Subject: Small tracked camera robot for search teams

We equip search and security teams who have to look under vehicles, into crawl spaces and round doorways before anyone goes in. They need a compact tracked inspection robot, driven by radio, with a camera that turns and tilts. One person carries it in a rucksack. We expect to take 100 a year.

With its aerial off it must fit a compartment of 360 x 270 x 200 mm, wherever the camera points. It may weigh 4 kg at most and must carry 3.6 kg of equipment on top. So loaded, it has to climb a 25° ramp and turn on the spot on dry concrete. On the level we want at least 0.5 m/s, with 20 mm clear under the belly. One charge should last an hour at an average of 20 W, from a 14.4 V lithium-ion supply. It must survive an unladen flat drop of 100 mm, and stop by itself when it loses the control signal.

The camera is our usual colour and infrared one, a 27 mm barrel 35 mm long. It should look all the way round, and from 5° below level to 60° above. We also need white light and sound. Our handsets use 2.4 GHz for control and 900 MHz for video. Expect rain, splashes, sand and grit, but no wading. Teams must be able to change a track with hand tools.

The works cost should stay below £1,800, and at this volume there is little money for tooling. The maker is an ordinary small-machinery firm: it prints plastics, mills, turns, saws, cuts and folds sheet, welds and routs. Its regular suppliers do castings, forgings, plastic and rubber mouldings, extrusions, gears, springs, coatings and circuit boards.

The designer's answer:

**What the ramp and the turn ask for**

1. **Torque.** I budget 3.4 kg for the robot. With 3.6 kg on top it weighs 7.0 kg, or 69 N. A 25° ramp takes 69 × sin 25° = 29 N, so 14.5 N a side. At a wheel radius of 46.5 mm that is 0.67 N m. Turning on the spot at a friction of 0.8 takes 0.8 × 69 × 213 / 4 = 2,940 N mm. Over 190 mm between track centres that is 15.5 N a side, or 0.72 N m. I choose a 32 mm planetary gearmotor rated at 1 N m for each side, which leaves 0.28 N m for losses.

2. **Speed.** The motor makes 156 rpm at 18 V, so 125 rpm at 14.4 V. On a 93 mm wheel that is 0.61 m/s.

**Fitting two motors across a narrow robot**

3. **The hull reaches under the tracks.** Each gearmotor is 75 mm long, so two in line need 150 mm. The tracks' inner edges are 139 mm apart, and a hull kept between them would force one motor to each end. I make the hull 162 mm wide and let it pass between the upper and lower runs. Both motors then sit in line at the front, 14 mm apart, and the rear is free for the batteries. The price is a thin wheel: one 10 mm plate under a 50.8 mm track.

4. **The motor tensions the track.** The gearbox enters from outside, so its opening needs a bolted plate anyway. With slots in that plate, the motor slides 4 mm forward and 15 mm back. A sliding idler would need an adjuster of its own, and a slot in the wall just where the axle bends it. Slack, the path over the tooth tips is at most 2 × 198 + π × 102 = 716 mm. The track is 718 mm long, so it lifts off over the teeth.

5. **The drive wheel has its own bearing.** The gearbox is rated for 140 N at 10 mm from its face. The track's middle is 13 mm out, and I estimate a kerb shock at 350 N, still to be tested. A sealed 688 bearing on the hub sits 5 mm from the track's middle. Its housing also fits the gearbox's boss, so one bore lines up both.

**Tracks and wheels**

6. **Track.** It is natural rubber on a woven carcass, with 27 holes at a pitch of 26.6 mm. Eleven pitches go round the wheel. This is the one piece worth a mould.

7. **Wheels.** They are routed from 10 mm polyethylene plate, since a moulding tool would serve only 400 wheels a year. Eight spiral slots let the rim give in a drop. The idler runs on a sintered bush on a stainless stub axle.

**A hull that opens between the tracks**

8. **Sheet, not a shell.** A cast or moulded hull would seal well, but its tooling falls on 100 robots a year. I fold floor, nose and tail from one 2 mm sheet of aluminium 5052 and weld on 3 mm sides, which carry the axles.

9. **Deck.** At 136 mm wide it lifts out between the fitted tracks. Ten screws squeeze a soft foam seal from 1.5 to 1 mm, down to steel spacers. Radio does not pass through metal, so the remote receivers sit outside under ABS covers. On the ramp 3.6 × 9.81 × sin 25° = 15 N pulls the load downhill. Its 32 N on the deck hold only 0.3 × 32 = 10 N, at an assumed friction of 0.3. Two milled loops therefore take a hook-and-loop strap round it, 20 x 600 mm, which comes loose in the box and isn't in the model yet. Pulled to 20 N, the strap presses with 2 × 20 N more, and friction holds 0.3 × 72 = 22 N.

**Looking all round without a slip ring**

10. **Pan.** A slip ring would allow endless turning, but it adds cost and contacts in the video line. A full circle is enough, with 10° over at each end. A winch servo turns 3.5 times, or 1,260°. Its 20-tooth pinion walks round a fixed 64-tooth gear, so ±190° takes 380 × 3.2 = 1,216°. Nineteen teeth would give only 374°. If the whole 0.5 kg head hung 39 mm off the axis on the ramp, it would need 0.5 × 9.81 × 0.039 × sin 25° = 0.08 N m. The drive is rated at 1 N m. A thin four-point bearing takes the head's tipping load.

11. **Tilt.** The servo rides in the cradle, with its horn screwed to the yoke. The moving part weighs about 0.12 kg. Even with all of it 31 mm from the axis, it needs 0.12 × 9.81 × 0.031 = 0.04 N m, against 0.13 rated. The range is -10° to +70°.

12. **Leads.** Seven go down through the hollow pan spindle. A rubber bung grips them, so tilting bends them above it and panning twists them below.

**Power**

13. **Two packs.** The drive pack holds 14.4 × 2.2 = 31.7 Wh, or 1.6 hours at 20 W. A separate 11.1 V pack keeps motor noise out of the picture. The driver limits each motor to 3 A. With 1.1 A for the 5 V converter that makes 7.1 A, under the 10 A fuse.

**How the pieces are made**

- Hull, deck, motor plates, yoke, cradle and trays: laser-cut 5052, folded where needed. All but the two trays are powder-coated.
- Drive hubs: turned C45 steel, broached for the shaft's flat, zinc-plated.
- Bearing housings and pan spindle: turned 6061. The pan gear is also hobbed.
- Idler axles: turned from stainless hexagon. Pivot pin: turned stainless.
- Pan pinion: turned, broached and hobbed brass.
- Turntable: milled acetal, with one pocket over the gears and one for the servo.
- Camera clamp, lamp block and strap loops: milled 6061, anodised black.
- Wheels and receiver covers: routed from plate, which asks for flat faces and corners that a cutter can reach.
- Tracks: moulded on to plies cut from belting fabric, then their holes are cut in a jig.
- Seals, pads, dust ring, bung and grommet: cut from foam, felt or rubber sheet.
- Power, video and lamp boards: FR4, etched and assembled by a supplier.
- Bought: gearmotors, servos, camera, microphone, bearings, bushes, radios, motor driver, packs, switch, charge socket, aerial and fasteners.

**Order of assembly**

1. Press in the nuts, weld the hull, dress its rim and coat it.
2. Fit the tray with boards and radios.
3. Build each motor on its plate. Stick the gasket to the wall and fit the plate loosely.
4. Fit axles, wheels, side receivers, switch and charge socket.
5. Strap the packs to their tray on the bench and lower it in.
6. Screw the strap loops to the deck. Build the head on the bench and screw it to the deck from below. Lay the deck seal and its spacers on the hull, plug in the leads and screw the deck down.
7. Lift on the tracks, push the motor plates forward and clamp them.

For service, the leads let the deck rise about 150 mm, enough to reach a fuse or a pack.

**Check against the brief**

- Compartment of 360 x 270 x 200 mm: met. It is 324 mm long, or 328 with the motor plates fully forward, and 241 wide. The camera's hood passes 177 mm above the floor at its highest, about 31° up.
- Mass: not shown yet. The 3.4 kg is a budget without brakes, and my rough sum of the pieces as drawn, with wiring, is nearer 3.6 kg. That leaves about 0.4 kg of the 4 kg for the brakes. They must be chosen to suit, and the first robot must be weighed with its brakes on.
- Payload of 3.6 kg: carried on the deck ahead of the head, and strapped to its two loops; to be tested. The loops leave 110 mm between them, a receiver cover takes up the deck's right front corner, and a tall load hides part of the forward view, so the buyer must be asked how high the equipment stands.
- Ramp and turn: to be tested. They need 0.67 and 0.72 N m a side before track losses, or 0.73 and 0.78 with the robot at its full 4 kg, against 1 N m rated.
- Speed: met, 0.61 m/s at 14.4 V against 0.5. It falls with the pack's voltage, to about 0.51 m/s at 12 V.
- Belly clearance: met, 24.8 mm under the drain plugs against 20.
- One hour at 20 W from 14.4 V: met, 1.6 hours on a full pack, and still 1.3 if the charging diode leaves it a fifth short. The video pack's 20 Wh last longer, at about 5 W.
- Flat drop: to be tested. I estimate up to 700 N on a wheel, and that the wall yields at roughly 1,000 N.
- Stop on signal loss: met on the level, by receiver and driver, but missed on a ramp, where only friction in the drives holds the robot and it may creep. There is no emergency button. Before release each drive needs a brake that closes when the signal or the power is lost, and holds the loaded robot on the ramp. At the full 4 kg that takes 0.73 N m at the wheel, or 0.73 / 100 = 0.0073 N m on the motor's own shaft. The brakes' type, supply and room are still to be worked out: the motors stand 14 mm apart, and their thermal cut-outs take up 7 mm of that. The brakes' mass is not in the 3.4 kg, and the model doesn't have them yet.
- Camera and view: met; ±190° pan and -10° to +70° tilt. The aerial stands in the view to the left rear.
- White light and sound: not shown. There is a microphone, but all three circuit boards are drawn bare. The lamp's LEDs, the microphone's amplifier and the power board's circuits must still be chosen and laid out.
- Radio bands: met, 2.4 GHz and 900 MHz.
- Rain and grit: to be tested. The hull is sealed against splashes only. Both servos, the toggle switch's lever and the lamp board stand outside it, and none is specified as sealed. The robot needs rainproof servos, a rubber boot over the lever and a clear coating on the lamp board.
- Track change with hand tools: met, with four screws a side.
- Works cost: not costed. Made pieces, bought units and labour must be priced and added up against the £1,800. Folded sheet, routed wheels, standard drives and a single moulded piece serve it.

Other weak spots: nothing backs the lower track run, so a tall edge can push it against the hull; each side needs a slide rail there. The pan has no end stop, and nobody may wind the unpowered head round by hand. A trailing stop that allows the 380° has yet to be designed. The charger must give no more than 16.8 and 12.6 V, or 4.2 V a cell. The blocking diodes' drop then leaves the packs a little short of full, but a higher setting would overcharge them as the current, and the drop with it, dies away.

design.py (build123d, millimetres) builds the pieces and their assembly, and ends with product, the parts list, where each made piece names the folder of its shop programs. Its other words: bodies: what moves as one, the first standing still; joins: how the copies of a body hold; joints: a tree, each at 0 in the pose drawn; holds_by: the pair that keeps a setting, or hand, or load; couples: gears, screws, belts and cables; rolls: how it runs on the floor; cables: drawn only; order: each copy with the way it comes from, and how far; show: about six seconds of the product at work; along: threaded on before the wire is fixed; planet: wheels on a carrier; carries: the load of its use; yearly: how many are made in a year; spec: the ratings, loads, sizes and flows of such a product; drives: what moves each axis; tools: tool points with their payload. Part 1 of 3:

FILE: design.py
"""Compact tracked inspection robot with a pan-tilt camera. The nose points to -y; the robot's left is +x."""

import math

from build123d import *


# Sheet
SHEET, PLATE = 2, 3  # the inside radius of each bend is one thickness
M3_CLEAR, M3_CLOSE = 3.4, 3.2
CLINCH = {3: (4.2, 6.3, 1.5), 4: (5.4, 7.9, 2), 5: (6.4, 8.7, 2)}  # self-clinching nuts: hole, body, height
CLINCH_HOLE = CLINCH[3][0]
LEAD_IN = 0.5

# Running gear
WIDTH, WHEELBASE = 241, 213
WHEEL_D, WHEEL_T, TEETH = 93, 10, 11
TOOTH_H, TOOTH_ROOT, TOOTH_TIP, TOOTH_FILLET = 4.5, 5.4, 1.4, 2.5
SPIRALS, SPIRAL_W = 8, 3.2
SPIRAL = [(16, 0), (27.5, 17), (34.5, 42)]  # radius and sweep of a slot's start, middle and end
DRIVE_SPIRAL_AT, IDLER_SPIRAL_AT = 32, 25
TRACK_W, TRACK_T, TRACK_HOLE, LUGS = 50.8, 4, 12, 27
PLY_T, PLY_HOLE = 1, 14.5  # the carcass, on the belt's inner face
SPLICE_LUG, SPLICE_PITCHES = 4, 2  # its ends meet under this lug, and a second ply so many pitches long laps both
LUG_H, LUG_TOP, LUG_END_H, LUG_END_TOP, LUG_DRAFT = 5, 4.5, 4, 6, 15
LUG_APEX, LUG_SWEEP = 22, 11
FIRST_HOLE = -4  # along the top run, from the front wheel
TRACK_LENGTH = 2 * WHEELBASE + math.pi * WHEEL_D
TRACK_PITCH = TRACK_LENGTH / LUGS
TRACK_X = (WIDTH - TRACK_W) / 2
AXLE_Y, AXLE_Z = WHEELBASE / 2, WHEEL_D / 2 + TRACK_T + LUG_H
WHEEL_X = TRACK_X - WHEEL_T / 2

# Hull
HULL_L, HULL_W, HULL_H, BEVEL, CLEARANCE = 274, 162, 62, 10, 26
CHIN_H, CHIN_ANGLE = 11, 30  # the lower bevel; its angle is from the floor
CHIN_L, FACE_H = CHIN_H / math.tan(math.radians(CHIN_ANGLE)), HULL_H - CHIN_H - BEVEL
WALL = PLATE  # the sides, which carry the axles
HATCH_L, HATCH_W = 218, 128  # between the two lips, and between the two ledges
DRAINS = [(0, -108), (0, 108)]  # at both ends of the floor, each with a one-way rubber plug
SIDE_X, INNER_X, NOSE_Y = HULL_W / 2, HULL_W / 2 - WALL, HULL_L / 2
MID_Z, RIM_Z = CLEARANCE + CHIN_H + FACE_H / 2, CLEARANCE + HULL_H
DECK_L, DECK_W, DECK_R = 245, 136, 3  # it lifts out between the tracks
SEAL_T, SPACER_T = 1.5, 1  # under deck and motor plates: soft foam, 40 kPa when its screws have squeezed it by a third, down to steel spacers
SPACER_D, SHIM_D = 10, 6  # those spacers: ISO 7089 M5 washers and DIN 988 shim rings
DECK_UNDER = RIM_Z + SPACER_T
DECK_Z = DECK_UNDER + SHEET
DECK_SCREWS = (63, 232)
DECK_SLOT = 1.2  # lengthwise play for the eight bends between the lips, under the screws' heads
LEDGE_SCREWS, LEDGE_HOLE = (126, (-92, -50, 78)), 4  # they hold the deck's long edges down on the seal
LEDGE_EAR, LEDGE_NOTCH = 12, 14  # an ear of the ledge carries each one's nut, and the trays are notched to pass it
LOOP_W, LOOP_L, LOOP_H, LOOP_SCREWS, LOOP_AT = 8, 40, 6, 31, (59, -25)  # a strap loop each side of the load; its nuts pass between the ledges
LOOP_SLOT = (22, 3)  # for a 20 mm strap
RIB_X, RIB_OUT, RIB_ROOT, RIB_TIP = 21.5, 7.5, 40, 23
RIB_BEAD = (9, 5)
RIB_TAB, TAB_PLAY = 12, 0.2
NOSE_COVER, NOSE_SCREWS = (39.4, 36), (33, 28)
NOSE_PORT = 20
SWITCH_X, SOCKET_X, PANEL_HOLE = -30, 30, 12.2  # M12 x 1 bushes in the tail
GUARD_PITCH, GUARD_OUT = 27, 24  # a rib each side of the switch, which stands out beyond its lever
CAP_D, CAP_L, CAP_THREAD, SOCKET_L = 15, 6.5, 4.5, 9.5  # the charge socket's screw cap

# Receiver covers
SIDE_COVER, SIDE_COVER_SCREWS, SIDE_COVER_Y = 38, 31, 12.5
DECK_COVER, DECK_COVER_SCREWS, DECK_COVER_AT = 35, 29, (-39, -88.5)
COVER_H, COVER_R = 10, 3.5
COVER_POCKET, COVER_DEEP, POCKET_R = 24, 7.5, 2.5
WHISKER_AT, WHISKER_Z, WHISKER_NOTCH = 9, 4, 3
MIC_D, MIC_HOLE, MIC_L, MIC_AT, MIC_Z = 6, 6.1, 2.7, -8, 4.4
GROMMET_AT, GROMMET_HOLE, GROMMET_BORE, GROMMET_D, GROMMET_LIP = -7, 7, 4, 9.4, 1.2
REMOTE, REMOTE_AT = (20, 13, 6), 4.6

# Track drive; the face of a 32 mm planetary gearbox: 16 boss, four M3 on a 26 circle, 6 shaft
GEARBOX_D, GEARBOX_L, CAN_D, CAN_L = 32, 33, 30, 42
BOSS_D, BOSS_H, MOTOR_PCD = 16, 2, 26
SHAFT_D, SHAFT_L, SHAFT_FLAT, FLAT_L = 6, 20, 5.5, 16
SHAFT_TAP = (8, 9.5)  # M2.5 in the shaft's end: thread and hole
CUT_OUT, CUT_OUT_UP = (15, 7, 3.6), 9  # a thermal switch on each motor's end cap
MOTOR_X = SIDE_X + SPACER_T
CAN_END_X = MOTOR_X - GEARBOX_L - CAN_L
PLATE_H, TAB_FROM_AXLE, TAB_H, TAB_BEVEL = 58, 79, 15, 7
TAB_HOLE, TAB_HOLES, TAB_HOLE_H = 3.5, 34, 8.7
PLATE_NOSE, PLATE_BEVEL = 26, 11
PLATE_SCREWS, PLATE_SLOT = [(60, 18), (60, -18)], 5.5  # M5, behind the axle and clear of the wheel's teeth
KEEPER_SCREWS = [(-12, 22), (-12, -22)]  # M3, ahead of the axle; the key reaches them through the wheel's spiral slots
GASKET_H, GASKET_BACK, GASKET_NOTCH = 54, 68, (30, 18)
TIGHTEN, SLACKEN = 4, 15  # the plate's travel; slack, the track lifts over the teeth
SUPPORT_BORE, SUPPORT_D, SUPPORT_W, SUPPORT_RING = 8, 16, 5, 10.6  # a rubber-sealed 688 bearing on the hub carries the wheel and spares the gearbox
SUPPORT_SEAT, HUB_JOURNAL = SUPPORT_D + 0.02, SUPPORT_BORE - 0.02  # the outer ring floats in G7; the inner one is bonded against the hub's shoulder
HOUSING_D, HOUSING_L, HOUSING_FLANGE, HOUSING_COLLAR = 20, 8, (34, 2), (18, 2.7)
HUB_D, HUB_T, HUB_PCD, HUB_RECESS = 25, 4.5, 18, 4.8
HUB_BOSS, HUB_BOSS_L, HUB_SHOULDER, HUB_HOLE, HUB_RECESS_H = 12, 7.5, 10, 2.7, 1.5
HUB_L = HUB_BOSS_L + SUPPORT_W
HUB_PILOT, HUB_FLAT_L, CHIP_ROOM = 5, 9, (6.6, 2)  # for the broach that cuts the D bore
WHEEL_RECESS = (25, 6)  # in the drive wheel's inner face, for the housing and the hub screws' heads
KEY_HOLE, KEY_HOLE_AT, HUB_SET_L = 4.2, 135, 3  # from between two teeth down to the hub's set screw
HUB_SEAT = MOTOR_X + SHAFT_L - WHEEL_X - WHEEL_T  # the bore's floor bears on the shaft's end, and so lines the wheel up with its idler
SLIP = 0.04  # off a shaft or pilot that slides in

# Idler
DISC_D, DISC_T, DISC_PCD, DISC_SCREWS_AT = 32, 10, 19, 60
AXLE_D, BUSH_D, BUSH_L, END_FLOAT = 8, 12, 16, 0.2  # ISO 2795 bush 8 x 12 x 16
BUSH_SEAT, BUSH_SEAT_L, BUSH_LIP = BUSH_D - 0.1, BUSH_L / 2 + 0.1, 8.5  # a lip in wheel and disc shuts the bush in
AXLE_HEX, AXLE_HEX_L, AXLE_STUD, AXLE_THREAD = 14, 5.5, 16, 13
AXLE_END_D, COLLAR_D, COLLAR_L, WASHER_T = 6, 12, 8, 1.6  # DIN 705 A6 collar; the axle's step sets the idler's end float
AXLE_SHOULDER = WHEEL_X - END_FLOAT - SIDE_X
AXLE_STEP = AXLE_SHOULDER + WHEEL_T + DISC_T + 2 * END_FLOAT
AXLE_TIP = WIDTH / 2 - SIDE_X

# Pan
PAN_Y, TABLE_D, TABLE_T, TABLE_GAP = 53, 128, 11, 2
TABLE_Z = DECK_Z + TABLE_GAP
TABLE_TOP = TABLE_Z + TABLE_T
GEAR_ROOM, GEAR_ROOM_H = 70, 6
MODULE, GEAR_TEETH, PINION_TEETH, BACKLASH = 1, 64, 20, 0.1
GEAR_T, GEAR_PCD, GEAR_LIP, SPIGOT_D, SPIGOT_L = 7, 54, 39, 47, 11
BEARING_BORE, BEARING_D, BEARING_W, BEARING_TOP = 25, 41, 8, 2  # above the deck
BALL_D, BALLS, BEARING_SEAL = 4, 15, (0.6, 0.4)  # a seal's thickness, and its depth below the face
BEARING_SEAT, JOURNAL = BEARING_D - 0.02, BEARING_BORE + 0.01  # N7 and k5; a shoulder and a circlip hold each ring
BORE_GROOVE, BORE_SLOT, BORE_RING = 43.5, 1.85, (3.25, 1.7)  # DIN 472 groove; a spiral ring's wall and thickness
SHAFT_GROOVE, SHAFT_SLOT, SHAFT_RING = 23.9, 1.3, (2.4, 1.15)  # DIN 471 groove
SPINDLE_BORE, SPINDLE_L, SPINDLE_SHOULDER, SPINDLE_STEP = 16, 12, 34, 1
FLANGE_D, FLANGE_PCD, PILOT_D, PILOT_H = 38, 29, 20, 4
FELT_D, FELT_W, FELT_T, FELT_GROOVE = 122, 3, 3, (4, 0.7)  # a ring on the deck, at its middle; a groove in the turntable squeezes it by a tenth
PINION_T, PINION_Z = 4.5, 94.5
SPLINE_D, SPLINE_ROOT, SPLINE_TEETH = 5.9, 5.4, 24  # the 24-tooth servo spline
WINCH, WINCH_R, WINCH_Y, WINCH_TOP = (58, 29, 50), 4, 39, 151  # the pan servo; behind the pan axis
WINCH_EARS, WINCH_EAR_H, WINCH_HOLES = 77, 9, (68, 18)
WINCH_CASE_SCREWS, WINCH_CASE_HEADS, WINCH_LID, SEAM = (51, 22), (5.4, 1.8), 8, 0.3
WINCH_TAP = 12  # under the lid
WINCH_PLAY, WINCH_HEADS, WINCH_HEADS_H, PINION_HOLE = 0.5, 6.2, 4, 25
WINCH_SEAL, WINCH_GAP = (2.5, 3), 1.7  # a foam collar round the case, wide and thick; the turntable's pocket squeezes it by a third
TABLE_TAP = (8, 9)  # the servo's rear screw ends above the felt's groove: thread and hole
GEAR_CENTRES = MODULE * (GEAR_TEETH + PINION_TEETH) / 2
PINION_X = math.sqrt(GEAR_CENTRES**2 - WINCH_Y**2)
PAN_RANGE = 190

# The head's leads, each with its diameter and its place in their bundle
HEAD_LEADS = {"camera": (2.8, -1.1, 1.1), "tilt": (2.2, 1.3, -1.4), "lamp minus": (1.6, -2, -0.9), "lamp plus": (1.6, -0.8, -2.1),
              "pan minus": (1.4, 1.9, 1.4), "pan plus": (1.4, 0.9, 0.4), "pan pulse": (1.4, 0.7, 2.2)}
BUNG_T, BUNG_SPREAD, BUNG_GRIP = 5, 2, 0.2  # in the spindle's bung they lie twice as far apart, each in a tight hole
CLIP_D, CLIP_W, CLIP_T, CLIP_HOLE, CLIP_REACH, CLIP_END = 6, 10, 1.2, 4.4, 11, 16  # the P-clip that holds them under the deck
CLIP_AT, CLIP_GAP, CLIP_WASHER, STUD_D, STUD_L = (40, 22), 0.2, 0.8, 4, 12  # its flush stud lies under the turntable
STUD_AT = (CLIP_AT[0] - CLIP_REACH, CLIP_AT[1])

# Tilt
YOKE_W, YOKE_H, YOKE_L, YOKE_BEVEL, YOKE_R = 54, 47, 67, 14, 2
YOKE_FRONT, YOKE_SCREWS = -7.5, (38, 1)  # the front screws' spacing and y
YOKE_NOTCH = 18  # clear of the bung and its leads
TILT_Y, TILT_Z, TILT_RANGE = 33, 124.5, (-10, 70)
CHEEK_X = YOKE_W / 2 - SHEET
HORN_D, HORN_T, HORN_HUB, HORN_PCD, HORN_ACCESS = 20, 3, 9, 14, 6.5
CRADLE_X, CRADLE_Y, CRADLE_TOP = (-18, 21.5), (-31, 16), 16  # about the tilt axis
CRADLE_DOWN, CRADLE_BEVEL, RELIEF = 8, 7, 2
MINI, MINI_AXIS, MINI_UP = (32.4, 16.8, 31), 8.2, 10.4  # the tilt servo
MINI_EARS, MINI_EAR_T, MINI_HOLES = 44.4, 2.4, 39
EAR_X, LUG_FRONT, LUG_DOWN = -8, 8.6, 4  # the cradle's lug for the servo's rear ear
EAR_Y = [MINI_AXIS - MINI[0] / 2 + s * MINI_HOLES / 2 for s in (-1, 1)]
PIVOT_D, PIVOT_BUSH, PIVOT_BUSH_L, PIVOT_FLANGE, PIVOT_FLANGE_T = 3, 6, 4, 9, 1.5
BUSH_TIGHT = 0.02  # as sold, r7
PIN_THREAD, PIN_L, PIN_JOURNAL, PIN_SLOT = 4, 9, 5, (1, 1.2)
CAMERA_D, CAMERA_L, CAMERA_FRONT = 27, 35, -28
CLAMP_W, CLAMP_H, CLAMP_T, CLAMP_BEVEL, CLAMP_Y = 36, 30, 10, (10.5, 9), -4
CLAMP_SCREWS, CLAMP_TAP, CAMERA_BORE, CAMERA_LEAD_IN = 30, 5, CAMERA_D + 0.1, 0.3
LAMP_W, LAMP_H, LAMP_FRONT, LAMP_L = 26.5, 19, -43.5, 19
LAMP_BOARD, LAMP_SCREWS, LAMP_POCKET, LED_PITCH = (22, 12), 17.6, 2.6, 4
LAMP_PLAY, LAMP_R, LAMP_BOARD_R, LAMP_HOLE, LAMP_WIRES = 0.6, 1.8, 1.5, 2.2, (4, -4.2)  # the wires' spacing and height
SHELF_L, SHELF_T, SHELF_SCREWS, SHELF_SCREWS_Y = 28, 5.2, 19, -20
REBATE_FROM, REBATE_R, WIRE_SLOT, WIRE_SLOT_Y = 10.8, 2.2, (8, 9, 8), 6.5
PLUG_T, PLUG_SQUEEZE, PLUG_HOLE, PLUG_HOLES_Y = 2, 0.8, 1.5, 1  # the grommet in that slot
LAMP_TAP, EAR_TAP = (5, 6), (6.5, 7.5)  # thread and hole
BOARD_T = 1.6

# Antenna; an SMA jack, 1/4-36
ANTENNA_AT, ANTENNA_HOLE, SMA_D, SMA_PITCH = (58, 101), 6.5, 6.35, 0.706
COLLAR_TOP, KNUCKLE_H, WHIP_L, WHIP_LEAN = 30.5, 33, 93, 15

# The two trays and what stands on them; both pass through the hatch
TRAY_W, TRAY_Y, TRAY_R, TRAY_LIFT = 126, (-84, 23), 5, 4
TRAY_SCREWS = (112, (-78, 2))
TRAY_Z = CLEARANCE + SHEET + TRAY_LIFT
TRAY_TOP = TRAY_Z + SHEET
BOARD_LIFT = 6
BOARD_Z = TRAY_TOP + BOARD_LIFT
POWER_BOARD, POWER_SCREWS, POWER_AT = (72, 54), (63, 45), (-25.5, -5)
VIDEO_BOARD, VIDEO_SCREWS, VIDEO_AT = (48, 40), (39, 31), (37.5, 2)
POWER_PLUGS = {"pack": (-19, 22.5), "switch": (-21, 3), "driver": (-19, -22.5), "charge": (-4.5, 22.5), "receiver": (31, -8), "pan": (31, 9), "tilt": (21, 22.5), "lamp": (10, 22.5)}
VIDEO_PLUGS = {"pack": (11, 15.5), "switch": (1.5, 15.5), "charge": (-9.5, 14.5), "camera": (-19.5, 3), "microphone": (-10, -15.5), "sender": (8, -15.5)}
BOARD_R, BOARD_HOLE = 2, 3.2
DRIVER, DRIVER_SCREWS, DRIVER_AT = (45, 40), (38, 33), (-28, -54)
SENDER, SENDER_SCREWS, SENDER_EAR, SENDER_AT = (40, 24, 14), 48, 10, (33, -37)
RECEIVER, RECEIVER_AT = (44, 24, 13), (28, -63)
DRIVE_PACK, VIDEO_PACK, PACK_L, PACK_R = (37, 37), (56, 19), 68, 8  # wide and high: 18650 cells, two by two and three in a row
PACK_Y, PACK_GAP, PAD_T, PAD_SQUEEZE = 63, 5, 3, 1
PACKS_W = DRIVE_PACK[0] + PACK_GAP + VIDEO_PACK[0]
DRIVE_PACK_X, VIDEO_PACK_X = (DRIVE_PACK[0] - PACKS_W) / 2, (PACKS_W - VIDEO_PACK[0]) / 2
BAY_L, BAY_H, BAY_SCREWS = PACK_L + 2 * (PAD_T - PAD_SQUEEZE + SHEET), 24, (TRAY_SCREWS[0], 56)  # the battery tray, over its two flanges
STRAP_W, STRAP_T, STRAP_SLOT = 20, 1.2, (3, 22)

MIN_Z = (Align.CENTER, Align.CENTER, Align.MIN)
MAX_Z = (Align.CENTER, Align.CENTER, Align.MAX)


def polar(radius, degrees):
    return radius * math.cos(math.radians(degrees)), radius * math.sin(math.radians(degrees))


def circle_of(pcd, count, start=0):
    return [polar(pcd / 2, start + 360 * k / count) for k in range(count)]


def corners(spacing, centre=(0, 0)):
    return [(centre[0] + i * spacing[0] / 2, centre[1] + j * spacing[1] / 2) for j in (-1, 1) for i in (-1, 1)]


def turned(*profile):
    """A solid of revolution about z through the points (diameter, z)."""
    with BuildPart() as part:
        with BuildSketch(Plane.XZ):
            Polygon(*[(d / 2, z) for d, z in profile], align=None)
        revolve(axis=Axis.Z)
    return part.part


def tube(bore, outside, length):
    return turned((bore, 0), (outside, 0), (outside, length), (bore, length))


def tapped(d, pitch, thread, depth):
    """The room of a blind tapped hole from z = 0 down."""
    core = d - pitch
    return turned((0, 0), (d, 0), (d, -thread), (core, -thread), (core, -depth), (0, -depth - 0.3 * core))


def facing(origin, z_dir, x_dir=None):
    return Location(Plane(origin=origin, z_dir=z_dir, x_dir=x_dir))


# ---------------------------------------------------------------- hull

TRAY_HOLES = [(s * TRAY_SCREWS[0] / 2, y) for y in TRAY_SCREWS[1] for s in (-1, 1)]
TRAY_POSTS = TRAY_HOLES + corners(BAY_SCREWS, (0, PACK_Y))
LEDGE_HOLES = [(s * LEDGE_SCREWS[0] / 2, y) for s in (1, -1) for y in LEDGE_SCREWS[1]]
FLOOR, RIM = CLEARANCE - MID_Z, RIM_Z - MID_Z  # from the middle of the nose


def hull_outline():
    half = [(NOSE_Y - CHIN_L, FLOOR), (NOSE_Y, -FACE_H / 2), (NOSE_Y, FACE_H / 2), (NOSE_Y - BEVEL, RIM)]
    with BuildSketch() as outline:
        Polygon(*half, *[(-x, y) for x, y in reversed(half)], align=None)  # the tail is like the nose
        fillet(outline.vertices(), 2 * SHEET)
    return outline.sketch


def make_hull_pan():
    """Floor, nose, tail and the two lips under the deck, folded from one blank; origin in the middle of the hull."""
    with BuildPart() as pan:
        with BuildSketch(Plane.YZ):
            add(hull_outline())
            offset(amount=-SHEET, mode=Mode.SUBTRACT)
            with Locations((0, RIM)):
                Rectangle(HATCH_L, 4 * SHEET, mode=Mode.SUBTRACT)
        extrude(amount=INNER_X, both=True)
        with BuildSketch(Plane.XZ):
            Circle(NOSE_PORT / 2)
            with Locations(*corners(NOSE_SCREWS)):
                Circle(CLINCH_HOLE / 2)
            with GridLocations(2 * RIB_X, 0, 2, 1):
                Rectangle(PLATE + TAB_PLAY, RIB_TAB + TAB_PLAY)
        extrude(amount=NOSE_Y, mode=Mode.SUBTRACT)
        with BuildSketch(Plane.XZ):
            with Locations((SWITCH_X, 0), (SOCKET_X, 0)):
                Circle(PANEL_HOLE / 2)
            with Locations((SWITCH_X, 0)):
                with GridLocations(GUARD_PITCH, 0, 2, 1):
                    Rectangle(PLATE + TAB_PLAY, RIB_TAB + TAB_PLAY)
        extrude(amount=-NOSE_Y, mode=Mode.SUBTRACT)
        for places, d, to in ((corners(DECK_SCREWS), CLINCH_HOLE, RIM), (TRAY_POSTS, CLINCH_HOLE, FLOOR), (DRAINS, GROMMET_HOLE, FLOOR)):
            with BuildSketch():
                with Locations(*places):
                    Circle(d / 2)
            extrude(amount=to, mode=Mode.SUBTRACT)
    return pan.part


def motor_opening():
    """The gearbox's way in the hull's side, from the axle."""
    with BuildSketch() as opening:
        with Locations(((SLACKEN - TIGHTEN) / 2, 0)):
            SlotCenterToCenter(TIGHTEN + SLACKEN, GEARBOX_D + 0.6)
    return opening.sketch


def make_hull_side():
    """Flat: x runs to the tail, y up, from the middle of the hull."""
    axle = AXLE_Z - MID_Z
    with BuildPart() as side:
        with BuildSketch():
            add(hull_outline())
            with Locations((0, RIM)):
                Rectangle(HATCH_L, 2 * SHEET, mode=Mode.SUBTRACT)  # the ledge's seat
            with Locations((-AXLE_Y, axle)):
                add(motor_opening(), mode=Mode.SUBTRACT)
                with Locations(*PLATE_SCREWS):
                    Circle(CLINCH[5][0] / 2, mode=Mode.SUBTRACT)
                with Locations(*KEEPER_SCREWS):
                    Circle(CLINCH_HOLE / 2, mode=Mode.SUBTRACT)
            with Locations((AXLE_Y, axle)):
                Circle(AXLE_D / 2 + 0.1, mode=Mode.SUBTRACT)
            with Locations(*corners((SIDE_COVER_SCREWS,) * 2, (SIDE_COVER_Y, axle))):
                Circle(CLINCH_HOLE / 2, mode=Mode.SUBTRACT)
            with Locations((SIDE_COVER_Y + GROMMET_AT, axle)):
                Circle(GROMMET_HOLE / 2, mode=Mode.SUBTRACT)
        extrude(amount=WALL)
    return side.part


def make_hull_ledge():
    """Lies on a side, flush with the lips, and carries the deck's seal and side screws; origin in the middle of its outer edge. The right one lies face down."""
    with BuildPart() as ledge:
        with BuildSketch():
            Rectangle(SIDE_X - HATCH_W / 2, HATCH_L - TAB_PLAY, align=(Align.MAX, Align.CENTER))
            with Locations(*[(x - SIDE_X, y) for x, y in LEDGE_HOLES if x > 0]):
                Circle(LEDGE_EAR / 2)
                Circle(CLINCH_HOLE / 2, mode=Mode.SUBTRACT)
        extrude(amount=SHEET)
    return ledge.part


def rib_outline(out):
    """x points away from the hull; the tab goes into a slot there."""
    half = [(out, RIB_TIP / 2), (0, RIB_ROOT / 2), (0, RIB_TAB / 2), (-SHEET, RIB_TAB / 2)]
    with BuildSketch() as outline:
        Polygon(*half, *[(x, -y) for x, y in reversed(half)], align=None)
    return outline.sketch


def make_nose_rib():
    with BuildPart() as rib:
        with BuildSketch():
            with Locations((0, FACE_H / 2)):
                SlotCenterToCenter(*RIB_BEAD, rotation=135)
            with Locations((-NOSE_Y, 0)):
                add(hull_outline(), mode=Mode.SUBTRACT)
            add(rib_outline(RIB_OUT))
        extrude(amount=PLATE)
    return rib.part


def make_switch_guard():
    with BuildPart() as guard:
        extrude(rib_outline(GUARD_OUT), amount=PLATE, dir=(0, 0, 1))
    return guard.part


def make_nose_cover():
    with BuildPart() as cover:
        with BuildSketch():
            RectangleRounded(*NOSE_COVER, 1)
            with Locations(*corners(NOSE_SCREWS)):
                Circle(M3_CLOSE / 2, mode=Mode.SUBTRACT)
        extrude(amount=SHEET)
    return cover.part


DECK_COVER_HOLES = corners((DECK_COVER_SCREWS,) * 2, DECK_COVER_AT)
LOOP_HOLES = [(s * LOOP_AT[0], LOOP_AT[1] + t * LOOP_SCREWS / 2) for s in (1, -1) for t in (-1, 1)]
GEAR_HOLES = [(x, PAN_Y + y) for x, y in circle_of(GEAR_PCD, 4, 45)]


def make_deck():
    with BuildPart() as deck:
        with BuildSketch():
            RectangleRounded(DECK_W, DECK_L, DECK_R)
            with Locations(*corners(DECK_SCREWS)):
                SlotCenterToCenter(DECK_SLOT, M3_CLEAR, rotation=90, mode=Mode.SUBTRACT)
            with Locations(*LEDGE_HOLES):
                Circle(LEDGE_HOLE / 2, mode=Mode.SUBTRACT)
            with Locations(*GEAR_HOLES):
                Circle(M3_CLEAR / 2, mode=Mode.SUBTRACT)
            with Locations(*DECK_COVER_HOLES, *LOOP_HOLES):
                Circle(CLINCH_HOLE / 2, mode=Mode.SUBTRACT)
            with Locations((DECK_COVER_AT[0], DECK_COVER_AT[1] + GROMMET_AT)):
                Circle(GROMMET_HOLE / 2, mode=Mode.SUBTRACT)
            with Locations((0, PAN_Y)):
                Circle(SPIGOT_D / 2 + 0.1, mode=Mode.SUBTRACT)
            with Locations(ANTENNA_AT):
                Circle(ANTENNA_HOLE / 2, mode=Mode.SUBTRACT)
            with Locations(STUD_AT):
                Circle(STUD_D / 2, mode=Mode.SUBTRACT)
        extrude(amount=SHEET)
    return deck.part


def make_strap_loop():
    """Stands on the deck, z = 0; the load's strap passes through it along x."""
    (width, high), half = LOOP_SLOT, LOOP_W / 2
    with BuildPart() as loop:
        with BuildSketch():
            RectangleRounded(LOOP_W, LOOP_L, 2)
        extrude(amount=LOOP_H)
        with BuildSketch(Plane.XZ):  # both mouths are bevelled to spare the strap
            Polygon((-half, 0), (half, 0), (half, high + LEAD_IN), (half - LEAD_IN, high), (LEAD_IN - half, high), (-half, high + LEAD_IN), align=None)
        extrude(amount=width / 2, both=True, mode=Mode.SUBTRACT)
        with Locations(*[(0, s * LOOP_SCREWS / 2) for s in (-1, 1)]):
            Hole(M3_CLEAR / 2)
    return loop.part


def make_deck_seal():
    """A frame of soft closed-cell foam round the hatch, at its free thickness; it holds the ten spacers."""
    with BuildPart() as seal:
        with BuildSketch():
            RectangleRounded(DECK_W, DECK_L, DECK_R)
            RectangleRounded(HATCH_W, HATCH_L, DECK_R, mode=Mode.SUBTRACT)
            with Locations(*LEDGE_HOLES):
                Circle(LEDGE_EAR / 2)
                Circle(SHIM_D / 2, mode=Mode.SUBTRACT)
            RectangleRounded(DECK_W, DECK_L, DECK_R, mode=Mode.INTERSECT)
            with Locations(*corners(DECK_SCREWS)):
                Circle(SPACER_D / 2, mode=Mode.SUBTRACT)
        extrude(amount=SEAL_T)
    return seal.part


def receiver_cover(size, screws):
    """A plastic cap that the radio passes through, with a notch for each aerial whisker."""
    with BuildPart() as cover:
        with BuildSketch():
            RectangleRounded(size, size, COVER_R)
            with Locations(*corners((screws, screws))):
                Circle(M3_CLEAR / 2, mode=Mode.SUBTRACT)
        extrude(amount=COVER_H)
        with BuildSketch():
            RectangleRounded(COVER_POCKET, COVER_POCKET, POCKET_R)
        extrude(amount=COVER_DEEP, mode=Mode.SUBTRACT)
        with Locations((0, WHISKER_AT, 0)):
            Box(size, WHISKER_NOTCH, WHISKER_Z + 1, align=MIN_Z, mode=Mode.SUBTRACT)
    return cover.part


def make_side_cover():
    return receiver_cover(SIDE_COVER, SIDE_COVER_SCREWS)


def make_deck_cover():
    with BuildPart() as cover:
        add(receiver_cover(DECK_COVER, DECK_COVER_SCREWS))
        with BuildSketch(Plane.XZ.offset(COVER_POCKET / 2 - POCKET_R)):
            with Locations((MIC_AT, MIC_Z)):
                Circle(MIC_HOLE / 2)
        extrude(amount=DECK_COVER / 2, mode=Mode.SUBTRACT)
    return cover.part


# ---------------------------------------------------------------- running gear

MOTOR_HOLES = circle_of(MOTOR_PCD, 4, 45)


def plate_holes():
    """The keepers' slots run out at the plate's nose."""
    with BuildSketch() as holes:
        Circle(HOUSING_COLLAR[0] / 2 + 0.1)
        with Locations(*MOTOR_HOLES):
            Circle(M3_CLEAR / 2)
        for screws, width in ((PLATE_SCREWS, PLATE_SLOT), (KEEPER_SCREWS, M3_CLEAR)):
            with Locations(*[(x + (TIGHTEN - SLACKEN) / 2, y) for x, y in screws]):
                SlotCenterToCenter(TIGHTEN + SLACKEN, width)
    return holes.sketch


def make_motor_plate():
    """Carries the gearmotor and slides on four spacers; pushed forward by its tab, it tensions the track. Origin on the axle, x to the tail."""
    tab_back = TAB_FROM_AXLE + PLATE
    with BuildPart() as plate:
        with BuildSketch(Plane.XZ) as section:
            Polygon((-PLATE_NOSE, 0), (tab_back, 0), (tab_back, TAB_H), (TAB_FROM_AXLE, TAB_H), (TAB_FROM_AXLE, PLATE), (-PLATE_NOSE, PLATE), align=None)
            fillet(section.vertices().sort_by_distance((tab_back, 0, 0))[0], 2 * PLATE)
            fillet(section.vertices().sort_by_distance((TAB_FROM_AXLE, PLATE, 0))[0], PLATE)
        extrude(amount=PLATE_H / 2, both=True)
        chamfer(plate.edges().filter_by(Axis.Z).group_by(Axis.X)[0], PLATE_BEVEL)
        chamfer(plate.edges().filter_by(Axis.X).group_by(Axis.Z)[-1], TAB_BEVEL)
        extrude(plate_holes(), amount=PLATE, mode=Mode.SUBTRACT)
        with BuildSketch(Plane.YZ.offset(TAB_FROM_AXLE)):
            with Locations(*[(s * TAB_HOLES / 2, TAB_HOLE_H) for s in (-1, 1)]):
                Circle(TAB_HOLE / 2)
        extrude(amount=PLATE, mode=Mode.SUBTRACT)
    return plate.part


def make_plate_gasket():
    """Soft closed-cell foam round the gearbox's opening, at its free thickness; it holds the plate's spacers. Origin on the axle, x to the tail."""
    with BuildPart() as gasket:
        with BuildSketch() as outline:
            with Locations((-PLATE_NOSE, 0)):
                Rectangle(PLATE_NOSE + GASKET_BACK, GASKET_H, align=(Align.MIN, Align.CENTER))
            chamfer(outline.vertices().group_by(Axis.X)[0], PLATE_BEVEL)
            add(motor_opening(), mode=Mode.SUBTRACT)
            with Locations((GASKET_BACK, 0)):
                RectangleRounded(2 * GASKET_NOTCH[0], GASKET_NOTCH[1], 3, mode=Mode.SUBTRACT)
            for screws, spacer in ((PLATE_SCREWS, SPACER_D), (KEEPER_SCREWS, SHIM_D)):
                with Locations(*screws):
                    Circle(spacer / 2, mode=Mode.SUBTRACT)
        extrude(amount=SEAL_T)
    return gasket.part


def make_bearing_housing():
    """z = 0 lies on the motor plate. One bore takes the gearbox's boss and the wheel's bearing, and so lines them up."""
    (flange, thick), (collar, down), c = HOUSING_FLANGE, HOUSING_COLLAR, LEAD_IN
    with BuildPart() as housing:
        add(turned((SUPPORT_SEAT + 0.6, -down), (collar, -down), (collar, 0), (flange, 0), (flange, thick), (HOUSING_D, thick), (HOUSING_D, HOUSING_L),
                   (SUPPORT_SEAT + 2 * c, HOUSING_L), (SUPPORT_SEAT, HOUSING_L - c), (SUPPORT_SEAT, 0.3 - down)))
        with Locations(*MOTOR_HOLES):
            Hole(M3_CLEAR / 2)
    return housing.part


def wheel_rim():
    """The toothed outline, one tooth on +y."""
    rim = WHEEL_D / 2
    foot = math.sqrt(rim**2 - (TOOTH_ROOT / 2) ** 2) - 0.3
    with BuildSketch() as outline:
        Circle(rim)
        with PolarLocations(0, TEETH):
            Polygon((-TOOTH_ROOT / 2, foot), (TOOTH_ROOT / 2, foot), (TOOTH_TIP / 2, rim + TOOTH_H), (-TOOTH_TIP / 2, rim + TOOTH_H), align=None)
        roots = [v for v in outline.vertices() if math.hypot(v.X, v.Y) < rim + 0.1 and abs((math.degrees(math.atan2(v.X, v.Y)) + 10) % (360 / TEETH) - 10) < 5]
        fillet(roots, TOOTH_FILLET)
    return outline.sketch


def spiral_points(start, hand):
    return [polar(radius, start + hand * sweep) for radius, sweep in SPIRAL]


def wheel_blank(start, hand):
    """The spiral slots let the rim give when the robot drops."""
    with BuildPart() as wheel:
        with BuildSketch():
            add(wheel_rim())
            for k in range(SPIRALS):
                SlotArc(Edge.make_three_point_arc(*spiral_points(start + 360 * k / SPIRALS, hand)), SPIRAL_W, mode=Mode.SUBTRACT)
        extrude(amount=WHEEL_T)
    return wheel.part


def bore_room(d, length, lead_in=LEAD_IN):
    """A through bore with a lead-in at its top."""
    return turned((0, 0), (d, 0), (d, length - lead_in), (d + 2 * lead_in, length), (0, length))


def make_drive_wheel():
    with BuildPart() as wheel:
        add(wheel_blank(DRIVE_SPIRAL_AT, -1))
        add(bore_room(HUB_BOSS, WHEEL_T), mode=Mode.SUBTRACT)
        Cylinder(WHEEL_RECESS[0] / 2, WHEEL_RECESS[1], align=MIN_Z, mode=Mode.SUBTRACT)
        with Locations(*circle_of(HUB_PCD, 4)):
            Hole(M3_CLOSE / 2)
        with Locations(facing((0, 0, WHEEL_T / 2), (*polar(1, KEY_HOLE_AT), 0))):
            Cylinder(KEY_HOLE / 2, WHEEL_D, align=MIN_Z, mode=Mode.SUBTRACT)
    return wheel.part


DISC_HOLES = circle_of(DISC_PCD, 2, DISC_SCREWS_AT)


def bush_room():
    """From z = 0, where wheel and disc meet, down."""
    return turned((0, 0), (BUSH_SEAT + 2 * LEAD_IN, 0), (BUSH_SEAT, -LEAD_IN), (BUSH_SEAT, -BUSH_SEAT_L), (BUSH_LIP, -BUSH_SEAT_L), (BUSH_LIP, -BUSH_L), (0, -BUSH_L))


def make_idler_wheel():
    with BuildPart() as wheel:
        add(wheel_blank(IDLER_SPIRAL_AT, 1))
        with Locations((0, 0, WHEEL_T)):
            add(bush_room(), mode=Mode.SUBTRACT)
        with Locations(*DISC_HOLES):
            Hole(M3_CLEAR / 2)
    return wheel.part


def make_idler_disc():
    with BuildPart() as disc:
        Cylinder(DISC_D / 2, DISC_T, align=MIN_Z)
        add(bush_room(), rotation=(180, 0, 0), mode=Mode.SUBTRACT)
        with Locations(*DISC_HOLES):
            Hole(1.5)  # M3
    return disc.part


def d_bore():
    """The gearbox shaft's section, its flat on +x."""
    with BuildSketch() as section:
        Circle(SHAFT_D / 2)
        with Locations((SHAFT_FLAT + SLIP / 2, 0)):
            Rectangle(SHAFT_D, SHAFT_D, mode=Mode.SUBTRACT)
    return section.sketch


HUB_HOLES = circle_of(HUB_PCD, 4, KEY_HOLE_AT)


def make_drive_hub():
    """z = 0 is the flange's face on the wheel. The D bore takes the torque, and a set screw on the flat its play; a screw in the shaft's end draws the bore's floor on to it."""
    boss, groove, recess = HUB_BOSS - SLIP, HUB_SEAT - CHIP_ROOM[1], HUB_T - HUB_RECESS_H
    with BuildPart() as hub:
        add(turned((SHAFT_D + 0.6, -HUB_L), (HUB_JOURNAL - 0.6, -HUB_L), (HUB_JOURNAL, 0.3 - HUB_L), (HUB_JOURNAL, -HUB_BOSS_L), (HUB_SHOULDER, -HUB_BOSS_L),
                   (boss, (boss - HUB_SHOULDER) / 2 - HUB_BOSS_L), (boss, 0), (HUB_D, 0), (HUB_D, HUB_T), (HUB_RECESS, HUB_T), (HUB_RECESS, recess), (HUB_HOLE, recess),
                   (HUB_HOLE, HUB_SEAT), (CHIP_ROOM[0], HUB_SEAT), (CHIP_ROOM[0], groove), (HUB_PILOT, groove), (HUB_PILOT, -HUB_FLAT_L), (SHAFT_D, -HUB_FLAT_L), (SHAFT_D, 0.3 - HUB_L)))
        extrude(d_bore(), amount=HUB_FLAT_L, dir=(0, 0, -1), mode=Mode.SUBTRACT)
        with Locations(*HUB_HOLES):
            Cylinder(1.5, HUB_T, align=MIN_Z, mode=Mode.SUBTRACT)  # M3
        with Locations(facing((0, 0, -WHEEL_T / 2), (1, 0, 0))):
            Cylinder(1.5, HUB_BOSS, align=MIN_Z, mode=Mode.SUBTRACT)  # M3 set screw
    return hub.part


def make_idler_axle():
    """z = 0 bears on the hull's side; the M8 stud points inward."""
    journal, end, c = AXLE_D - SLIP, AXLE_END_D - SLIP, LEAD_IN
    with BuildPart() as axle:
        add(turned((0, -AXLE_STUD), (AXLE_D - 2, -AXLE_STUD), (AXLE_D, 1 - AXLE_STUD), (AXLE_D, 0), (BUSH_D, 0), (BUSH_D, AXLE_SHOULDER), (journal, AXLE_SHOULDER),
                   (journal, AXLE_STEP - 0.3), (journal - 0.6, AXLE_STEP), (end, AXLE_STEP), (end, AXLE_TIP - c), (end - 2 * c, AXLE_TIP), (0, AXLE_TIP)))
        with BuildSketch():
            RegularPolygon(AXLE_HEX / 2, 6, major_radius=False)
        extrude(amount=AXLE_HEX_L)
    return axle.part


def on_track(s, height):
    """(y, z) about the track's middle, s along its inner face from the top of the front wheel to the rear, and height above that face."""
    half, s = TRACK_LENGTH / 2, s % TRACK_LENGTH
    if s >= half:
        return tuple(-v for v in on_track(s - half, height))
    angle = max(s - WHEELBASE, 0) / (WHEEL_D / 2)
    radius = WHEEL_D / 2 + height
    return min(s, WHEELBASE) - AXLE_Y + radius * math.sin(angle), radius * math.cos(angle)


TRACK_HOLES = [FIRST_HOLE + k * TRACK_PITCH for k in range(LUGS)]
SPLICE = TRACK_HOLES[SPLICE_LUG] + TRACK_PITCH / 2
ON_SPLICE = Pos(0, *on_track(SPLICE, PLY_T))


def chevron(apex):
    """One lug, pointing forward on the top run, rooted in the belt."""
    root, end, centre = TRACK_T - 1, (apex + LUG_SWEEP, LUG_END_TOP, TRACK_T + LUG_END_H), (apex, LUG_TOP, TRACK_T + LUG_H)
    sections = []
    for x, (s, crest, top) in ((-TRACK_W / 2, end), (-LUG_APEX / 2, centre), (LUG_APEX / 2, centre), (TRACK_W / 2, end)):
        foot = crest + 2 * (top - root) * math.tan(math.radians(LUG_DRAFT))
        middle = Vector(x, *on_track(s, 0))
        out = Vector(x, *on_track(s, 1)) - middle
        along = Vector(0, out.Z, -out.Y)
        sections.append(Wire.make_polygon([middle + along * (w / 2) + out * h for w, h in ((-foot, root), (foot, root), (crest, top), (-crest, top))]))
    return Solid.make_loft(sections, ruled=True)


def track_hole_place(s):
    return facing((0, *on_track(s, 0)), Vector(0, *on_track(s, 1)) - Vector(0, *on_track(s, 0)), (1, 0, 0))


def band(inner, outer):
    """An endless band between two heights above the wheels' rims."""
    with BuildPart() as layer:
        with BuildSketch(Plane.YZ):
            SlotCenterToCenter(WHEELBASE, WHEEL_D + 2 * outer)
            SlotCenterToCenter(WHEELBASE, WHEEL_D + 2 * inner, mode=Mode.SUBTRACT)
        extrude(amount=TRACK_W / 2, both=True)
    return layer.part


def make_track_carcass():
    """The woven ply that carries the pull and keeps the pitch."""
    with BuildPart() as carcass:  # its butted ends are drawn as one
        add(band(0, PLY_T))
        with Locations(*[track_hole_place(s) for s in TRACK_HOLES]):
            Cylinder(PLY_HOLE / 2, 2 * TRACK_T, mode=Mode.SUBTRACT)
    return carcass.part


def make_track_splice():
    """Cemented over both ends of the carcass, hole on hole, and cured in with it; it carries the pull across the joint."""
    with BuildPart() as splice:
        with BuildSketch():
            Rectangle(TRACK_W, SPLICE_PITCHES * TRACK_PITCH)
            with GridLocations(0, TRACK_PITCH, 1, SPLICE_PITCHES):
                Circle(PLY_HOLE / 2, mode=Mode.SUBTRACT)
        extrude(amount=PLY_T)
    return splice.part


def track_plies():
    return make_track_carcass() + ON_SPLICE * make_track_splice()


def cured_track():
    """The rubber with its lugs, vulcanised on to the plies."""
    with BuildPart() as rubber:
        add(band(0, TRACK_T))
        add(track_plies(), mode=Mode.SUBTRACT)
        add([chevron(s - TRACK_PITCH / 2) for s in TRACK_HOLES])
    return rubber.part


def make_track():
    """The rubber lines the holes that the wheels' teeth enter."""
    with BuildPart() as track:
        add(cured_track())
        with Locations(*[track_hole_place(s) for s in TRACK_HOLES]):
            Cylinder(TRACK_HOLE / 2, 2 * (TRACK_T + 1), mode=Mode.SUBTRACT)
    return track.part


# ---------------------------------------------------------------- pan


def gear_outline(teeth):
    """Involute teeth of 20 degrees, one on +x."""
    pitch = MODULE * teeth / 2
    base, tip, root = pitch * math.cos(math.radians(20)), pitch + MODULE, pitch - 1.25 * MODULE
    involute = lambda r: math.sqrt((r / base) ** 2 - 1) - math.acos(base / r)
    half = lambda r: math.degrees((math.pi * MODULE / 2 - BACKLASH) / (2 * pitch) + involute(pitch) - involute(max(r, base)))
    low = max(base, root)
    with BuildSketch() as outline:
        with BuildLine():
            for k in range(teeth):
                at, after = 360 * k / teeth, 360 * (k + 1) / teeth
                for side in (-1, 1):
                    ThreePointArc(*[polar(r, at + side * half(r)) for r in (low, pitch, tip)])
                    if root < low:
                        Line(polar(root, at + side * half(root)), polar(low, at + side * half(low)))
                ThreePointArc(polar(tip, at - half(tip)), polar(tip, at), polar(tip, at + half(tip)))
                ThreePointArc(polar(root, at + half(root)), polar(root, (at + after) / 2), polar(root, after - half(root)))
        make_face()
    return outline.sketch


def spline_points(play=0.0):
    return [polar(((SPLINE_ROOT if k % 2 else SPLINE_D) + play) / 2, 180 * k / SPLINE_TEETH) for k in range(2 * SPLINE_TEETH)]


def make_pan_gear():
    """Stands still on the deck, z = 0, and houses the pan bearing."""
    groove, c = BEARING_TOP - BEARING_W, LEAD_IN
    with BuildPart() as gear:
        extrude(gear_outline(GEAR_TEETH), amount=GEAR_T)
        add(turned((0, -SPIGOT_L), (SPIGOT_D - 2 * c, -SPIGOT_L), (SPIGOT_D, c - SPIGOT_L), (SPIGOT_D, 0), (0, 0)))
        add(turned((0, -SPIGOT_L), (BEARING_SEAT + 2 * c, -SPIGOT_L), (BEARING_SEAT, c - SPIGOT_L), (BEARING_SEAT, groove - BORE_SLOT), (BORE_GROOVE, groove - BORE_SLOT), (BORE_GROOVE, groove),
                   (BEARING_SEAT, groove), (BEARING_SEAT, BEARING_TOP), (GEAR_LIP, BEARING_TOP), (GEAR_LIP, GEAR_T), (0, GEAR_T)), mode=Mode.SUBTRACT)
        with Locations(*circle_of(GEAR_PCD, 4, 45)):
            Cylinder(1.5, GEAR_T, align=MIN_Z, mode=Mode.SUBTRACT)  # M3
    return gear.part


def make_pan_pinion():
    with BuildPart() as pinion:
        with BuildSketch():
            add(gear_outline(PINION_TEETH))
            Polygon(*spline_points(), align=None, mode=Mode.SUBTRACT)
        extrude(amount=PINION_T)
    return pinion.part


FLANGE_HOLES = circle_of(FLANGE_PCD, 4, 45)


def make_pan_spindle():
    """Hollow for the head's leads; z = 0 rests on the bearing's inner ring."""
    top, pilot, c = GEAR_ROOM_H, PILOT_D - SLIP, LEAD_IN
    with BuildPart() as spindle:
        add(turned((SPINDLE_BORE + 2 * c, -SPINDLE_L), (JOURNAL - 2 * c, -SPINDLE_L), (JOURNAL, c - SPINDLE_L), (JOURNAL, -BEARING_W - SHAFT_SLOT),
                   (SHAFT_GROOVE, -BEARING_W - SHAFT_SLOT), (SHAFT_GROOVE, -BEARING_W), (JOURNAL, -BEARING_W), (JOURNAL, 0), (SPINDLE_SHOULDER, 0),
                   (SPINDLE_SHOULDER, SPINDLE_STEP), (FLANGE_D, SPINDLE_STEP), (FLANGE_D, top), (pilot, top), (pilot, top + PILOT_H - c), (pilot - 2 * c, top + PILOT_H),
                   (SPINDLE_BORE + 2 * c, top + PILOT_H), (SPINDLE_BORE, top + PILOT_H - c), (SPINDLE_BORE, c - SPINDLE_L)))
        with Locations(*FLANGE_HOLES):
            Cylinder(1.5, top, align=MIN_Z, mode=Mode.SUBTRACT)  # M3
    return spindle.part


WINCH_BOLT, WINCH_SCREW = corners(WINCH_HOLES, (0, WINCH_Y))[1:3]  # across corners; their play sets the gears' mesh
WINCH_FACE = WINCH_TOP - WINCH[2] - TABLE_TOP  # the gear cover, below the turntable's top
WINCH_POCKET_H = WINCH_PLAY - WINCH_FACE
YOKE_HOLES = [(s * YOKE_SCREWS[0] / 2, YOKE_SCREWS[1] - PAN_Y) for s in (-1, 1)]


def round_winch(gap):
    """The outline that stands off the pan servo's case by a gap."""
    with BuildSketch() as outline:
        RectangleRounded(WINCH[0] + 2 * gap, WINCH[1] + 2 * gap, WINCH_R + gap)
    return outline.sketch


def make_turntable():
    """Origin on the pan axis, at the underside; the pocket there covers the gears, and the one on top takes the servo in its seal."""
    with BuildPart() as table:
        with BuildSketch():
            Circle(TABLE_D / 2)
            Circle(PILOT_D / 2, mode=Mode.SUBTRACT)
            with Locations((PINION_X, WINCH_Y)):
                Circle(PINION_HOLE / 2, mode=Mode.SUBTRACT)
            with Locations(*FLANGE_HOLES, WINCH_BOLT):
                Circle(M3_CLEAR / 2, mode=Mode.SUBTRACT)
            with Locations(*YOKE_HOLES):
                Circle(1.5, mode=Mode.SUBTRACT)  # M3
        extrude(amount=TABLE_T)
        with BuildSketch(Plane.XY.offset(TABLE_T)):
            with Locations((0, WINCH_Y)):
                add(round_winch(WINCH_GAP))
        extrude(amount=-WINCH_POCKET_H, mode=Mode.SUBTRACT)
        chamfer(table.edges(Select.LAST).group_by(Axis.Z)[-1], LEAD_IN)
        with Locations((*WINCH_SCREW, TABLE_T)):
            add(tapped(3, 0.5, *TABLE_TAP), mode=Mode.SUBTRACT)
        Cylinder(GEAR_ROOM / 2, GEAR_ROOM_H, align=MIN_Z, mode=Mode.SUBTRACT)
        with Locations((0, 0, GEAR_ROOM_H)):
            Cone(PILOT_D / 2 + LEAD_IN, PILOT_D / 2, LEAD_IN, align=MIN_Z, mode=Mode.SUBTRACT)
        with Locations(WINCH_BOLT):
            Cylinder(WINCH_HEADS / 2, WINCH_HEADS_H, align=MIN_Z, mode=Mode.SUBTRACT)
        add(tube(FELT_D - FELT_GROOVE[0], FELT_D + FELT_GROOVE[0], FELT_GROOVE[1]), mode=Mode.SUBTRACT)
    return table.part


def make_servo_seal():
    """Soft closed-cell foam, at its free width; it keeps rain and sand from running down the pan servo's case to the gears."""
    with BuildPart() as seal:
        with BuildSketch():
            add(round_winch(WINCH_SEAL[0]))
            add(round_winch(0), mode=Mode.SUBTRACT)
        extrude(amount=WINCH_SEAL[1])
    return seal.part


def make_dust_ring():
    """Soft felt, at its free thickness; it shuts the gap under the turntable and keeps grit from the gears."""
    with BuildPart() as ring:
        with BuildSketch():
            Circle((FELT_D + FELT_W) / 2)
            Circle((FELT_D - FELT_W) / 2, mode=Mode.SUBTRACT)
        extrude(amount=FELT_T)
    return ring.part


BUNG_D = SPINDLE_BORE + PLUG_SQUEEZE
BUNG_HOLES = [((BUNG_SPREAD * x, BUNG_SPREAD * y), d - BUNG_GRIP) for d, x, y in HEAD_LEADS.values()]

def make_spindle_bung():
    """Shuts the spindle's bore and grips each lead, so that the tilt only bends them above it and the pan only twists them below."""
    with BuildPart() as bung:  # a knife cut from the rim to each hole lets its lead in sideways; the cuts are drawn shut
        Cylinder(BUNG_D / 2, BUNG_T, align=MIN_Z)
        for place, d in BUNG_HOLES:
            with Locations(place):
                Hole(d / 2)
    return bung.part


# ---------------------------------------------------------------- tilt

YOKE_Y = YOKE_FRONT - PAN_Y + YOKE_L / 2
PIVOT = (TILT_Y - PAN_Y, TILT_Z - TABLE_TOP)
HORN_HOLES = circle_of(HORN_PCD, 2, 90)


def make_yoke():
    """Origin on the pan axis, at the underside."""
    with BuildPart() as yoke:
        with BuildSketch(Plane.XZ.offset(-YOKE_Y)):
            with Locations((0, YOKE_H)):
                RectangleRounded(YOKE_W, 2 * YOKE_H, 2 * SHEET)
                RectangleRounded(YOKE_W - 2 * SHEET, 2 * (YOKE_H - SHEET), SHEET, mode=Mode.SUBTRACT)
        extrude(amount=YOKE_L / 2, both=True)
        with BuildSketch(Plane.YZ) as cheek:
            with Locations((YOKE_Y, YOKE_H / 2)):
                Rectangle(YOKE_L, YOKE_H)
            chamfer(cheek.vertices().group_by(Axis.Y)[-1], YOKE_BEVEL)
            fillet(cheek.vertices().sort_by(Axis.Y)[2:], YOKE_R)
        extrude(amount=YOKE_W / 2, both=True, mode=Mode.INTERSECT)
        with BuildSketch():
            with Locations(*YOKE_HOLES, *FLANGE_HOLES[2:]):
                Circle(M3_CLEAR / 2)
            with Locations((0, YOKE_NOTCH)):
                SlotCenterToCenter(2 * YOKE_NOTCH, YOKE_NOTCH, rotation=90)
        extrude(amount=SHEET, mode=Mode.SUBTRACT)
        with BuildSketch(Plane.YZ):
            with Locations(PIVOT):
                Circle(CLINCH[PIN_THREAD][0] / 2)
        extrude(amount=YOKE_W / 2, mode=Mode.SUBTRACT)
        with BuildSketch(Plane.YZ):
            with Locations(PIVOT):
                Circle(HORN_ACCESS / 2)
                with Locations(*HORN_HOLES):
                    Circle(M3_CLOSE / 2)
        extrude(amount=-YOKE_W / 2, mode=Mode.SUBTRACT)
    return yoke.part


CRADLE_UNDER = CRADLE_TOP - SHEET
CRADLE_HOLES = [(s * CLAMP_SCREWS / 2, CLAMP_Y) for s in (-1, 1)] + [(s * SHELF_SCREWS / 2, SHELF_SCREWS_Y) for s in (-1, 1)]


def make_cradle():
    """Origin on the tilt axis: a top plate, a flange for the pivot's bush and a lug for the servo."""
    (right, left), (front, back) = CRADLE_X, CRADLE_Y
    with BuildPart() as cradle:
        with BuildSketch(Plane.XZ.offset(-back)) as section:
            Polygon((right, CRADLE_UNDER), (left - SHEET, CRADLE_UNDER), (left - SHEET, -CRADLE_DOWN), (left, -CRADLE_DOWN), (left, CRADLE_TOP), (right, CRADLE_TOP), align=None)
            fillet(section.vertices().sort_by_distance((left, CRADLE_TOP, 0))[0], 2 * SHEET)
            fillet(section.vertices().sort_by_distance((left - SHEET, CRADLE_UNDER, 0))[0], SHEET)
        extrude(amount=back - front)
        chamfer(cradle.edges().filter_by(Axis.X).group_by(Axis.Z)[0], CRADLE_BEVEL)
        with BuildSketch():
            with Locations((EAR_X + 2 * SHEET, LUG_FRONT)):
                Rectangle(YOKE_W, YOKE_W, align=(Align.MAX, Align.MIN))
            with Locations((right, LUG_FRONT - RELIEF)):
                Rectangle(EAR_X + 3 * SHEET - right, RELIEF, align=(Align.MIN, Align.MIN))
            with Locations(*CRADLE_HOLES):
                Circle(M3_CLEAR / 2)
        extrude(amount=CRADLE_TOP, mode=Mode.SUBTRACT)
        with BuildSketch(Plane.XZ.offset(-back)):
            with Locations((EAR_X + 2 * SHEET, CRADLE_TOP - 2 * SHEET)):
                Circle(2 * SHEET)
                Circle(SHEET, mode=Mode.SUBTRACT)
                Rectangle(2 * SHEET, 2 * SHEET, align=(Align.MAX, Align.MIN), mode=Mode.INTERSECT)
            with Locations((EAR_X, -LUG_DOWN)):
                Rectangle(SHEET, LUG_DOWN + CRADLE_TOP - 2 * SHEET, align=(Align.MIN, Align.MIN))
        extrude(amount=back - LUG_FRONT)
        with BuildSketch(Plane.YZ):
            Circle(PIVOT_BUSH / 2)
        extrude(amount=left, mode=Mode.SUBTRACT)
        with Locations(facing((EAR_X, EAR_Y[1], 0), (1, 0, 0))):
            Cylinder(1, SHEET, align=MIN_Z, mode=Mode.SUBTRACT)  # M2
    return cradle.part


def make_pivot_pin():
    """An M4 stud with a plain journal; z = 0 is the step between them."""
    journal = PIVOT_D - SLIP
    with BuildPart() as pin:
        add(turned((0, -PIN_JOURNAL), (journal - 0.6, -PIN_JOURNAL), (journal, 0.3 - PIN_JOURNAL), (journal, 0), (PIN_THREAD - 0.4, 0), (PIN_THREAD, 0.2),
                   (PIN_THREAD, PIN_L), (0, PIN_L)))
        with Locations((0, 0, PIN_L)):
            Box(PIN_THREAD + 1, *PIN_SLOT, align=MAX_Z, mode=Mode.SUBTRACT)
    return pin.part


def clamp_outline():
    w, h, (across, down) = CLAMP_W / 2, CLAMP_H / 2, CLAMP_BEVEL
    with BuildSketch() as outline:
        Polygon((-w, -h), (w, -h), (w, h - down), (w - across, h), (across - w, h), (-w, h - down), align=None)
    return outline.sketch


def make_camera_clamp():
    """Origin on the camera's axis, which runs along z; -y stands on the cradle."""
    w, h = CLAMP_W / 2, CLAMP_H / 2
    with BuildPart() as clamp:
        extrude(clamp_outline(), amount=CLAMP_T)
        add(bore_room(CAMERA_BORE, CLAMP_T, CAMERA_LEAD_IN), mode=Mode.SUBTRACT)
        with Locations(*[facing((s * CLAMP_SCREWS / 2, -h, CLAMP_T / 2), (0, -1, 0)) for s in (-1, 1)]):
            add(tapped(3, 0.5, CLAMP_TAP, CLAMP_TAP + 1), mode=Mode.SUBTRACT)
        with Locations(facing((0, 0, CLAMP_T / 2), (-1, 0, 0))):
            Cylinder(1.5, w, align=MIN_Z, mode=Mode.SUBTRACT)  # M3 set screw
    return clamp.part


LAMP_Z = CRADLE_UNDER - LAMP_H / 2


def lamp_plan():
    with BuildSketch() as plan:
        Polygon((-LAMP_W / 2, 0), (LAMP_W / 2, 0), (LAMP_W / 2, LAMP_L), (EAR_X, LAMP_L), (EAR_X, REBATE_FROM), (-LAMP_W / 2, REBATE_FROM), align=None)
        fillet(plan.vertices().sort_by_distance((EAR_X, REBATE_FROM, 0))[0], REBATE_R)
    return plan.sketch


def make_lamp_block():
    """Holds the lamp board and the tilt servo's front ear. Origin in the middle of the front face; its top is screwed under the cradle."""
    h = LAMP_H / 2
    with BuildPart() as block:
        extrude(lamp_plan(), amount=h, both=True)
        with Locations((0, SHELF_L / 2, h)):
            Box(LAMP_W, SHELF_L, SHELF_T, align=MAX_Z)
        with BuildSketch(Plane.XZ):
            RectangleRounded(LAMP_BOARD[0] + LAMP_PLAY, LAMP_BOARD[1] + LAMP_PLAY, LAMP_R)
        extrude(amount=-LAMP_POCKET, mode=Mode.SUBTRACT)
        with BuildSketch(Plane.XY.offset(-h)):
            with Locations((0, WIRE_SLOT_Y)):
                RectangleRounded(*WIRE_SLOT[:2], LAMP_R)
        extrude(amount=WIRE_SLOT[2], mode=Mode.SUBTRACT)
        with Locations(*[facing((s * LAMP_SCREWS / 2, LAMP_POCKET, 0), (0, -1, 0)) for s in (-1, 1)]):
            add(tapped(2, 0.4, *LAMP_TAP), mode=Mode.SUBTRACT)
        with Locations(facing((EAR_X, EAR_Y[0] - LAMP_FRONT, -LAMP_Z), (-1, 0, 0))):
            add(tapped(2.5, 0.45, *EAR_TAP), mode=Mode.SUBTRACT)
        with Locations(*[(s * SHELF_SCREWS / 2, SHELF_SCREWS_Y - LAMP_FRONT, h) for s in (-1, 1)]):
            Cylinder(1.5, SHELF_T, align=MAX_Z, mode=Mode.SUBTRACT)  # M3
    return block.part


def make_lamp_grommet():
    """Shuts the slot under the lamp block and grips both wires behind their solder joints."""
    with BuildPart() as grommet:
        with BuildSketch():
            RectangleRounded(WIRE_SLOT[0] + PLUG_SQUEEZE, WIRE_SLOT[1] + PLUG_SQUEEZE, LAMP_R + PLUG_SQUEEZE / 2)
            with Locations(*[(s * LAMP_WIRES[0] / 2, PLUG_HOLES_Y) for s in (-1, 1)]):
                Circle(PLUG_HOLE / 2, mode=Mode.SUBTRACT)
        extrude(amount=PLUG_T)
    return grommet.part


# ---------------------------------------------------------------- tray and boards

TRAY_MID = sum(TRAY_Y) / 2
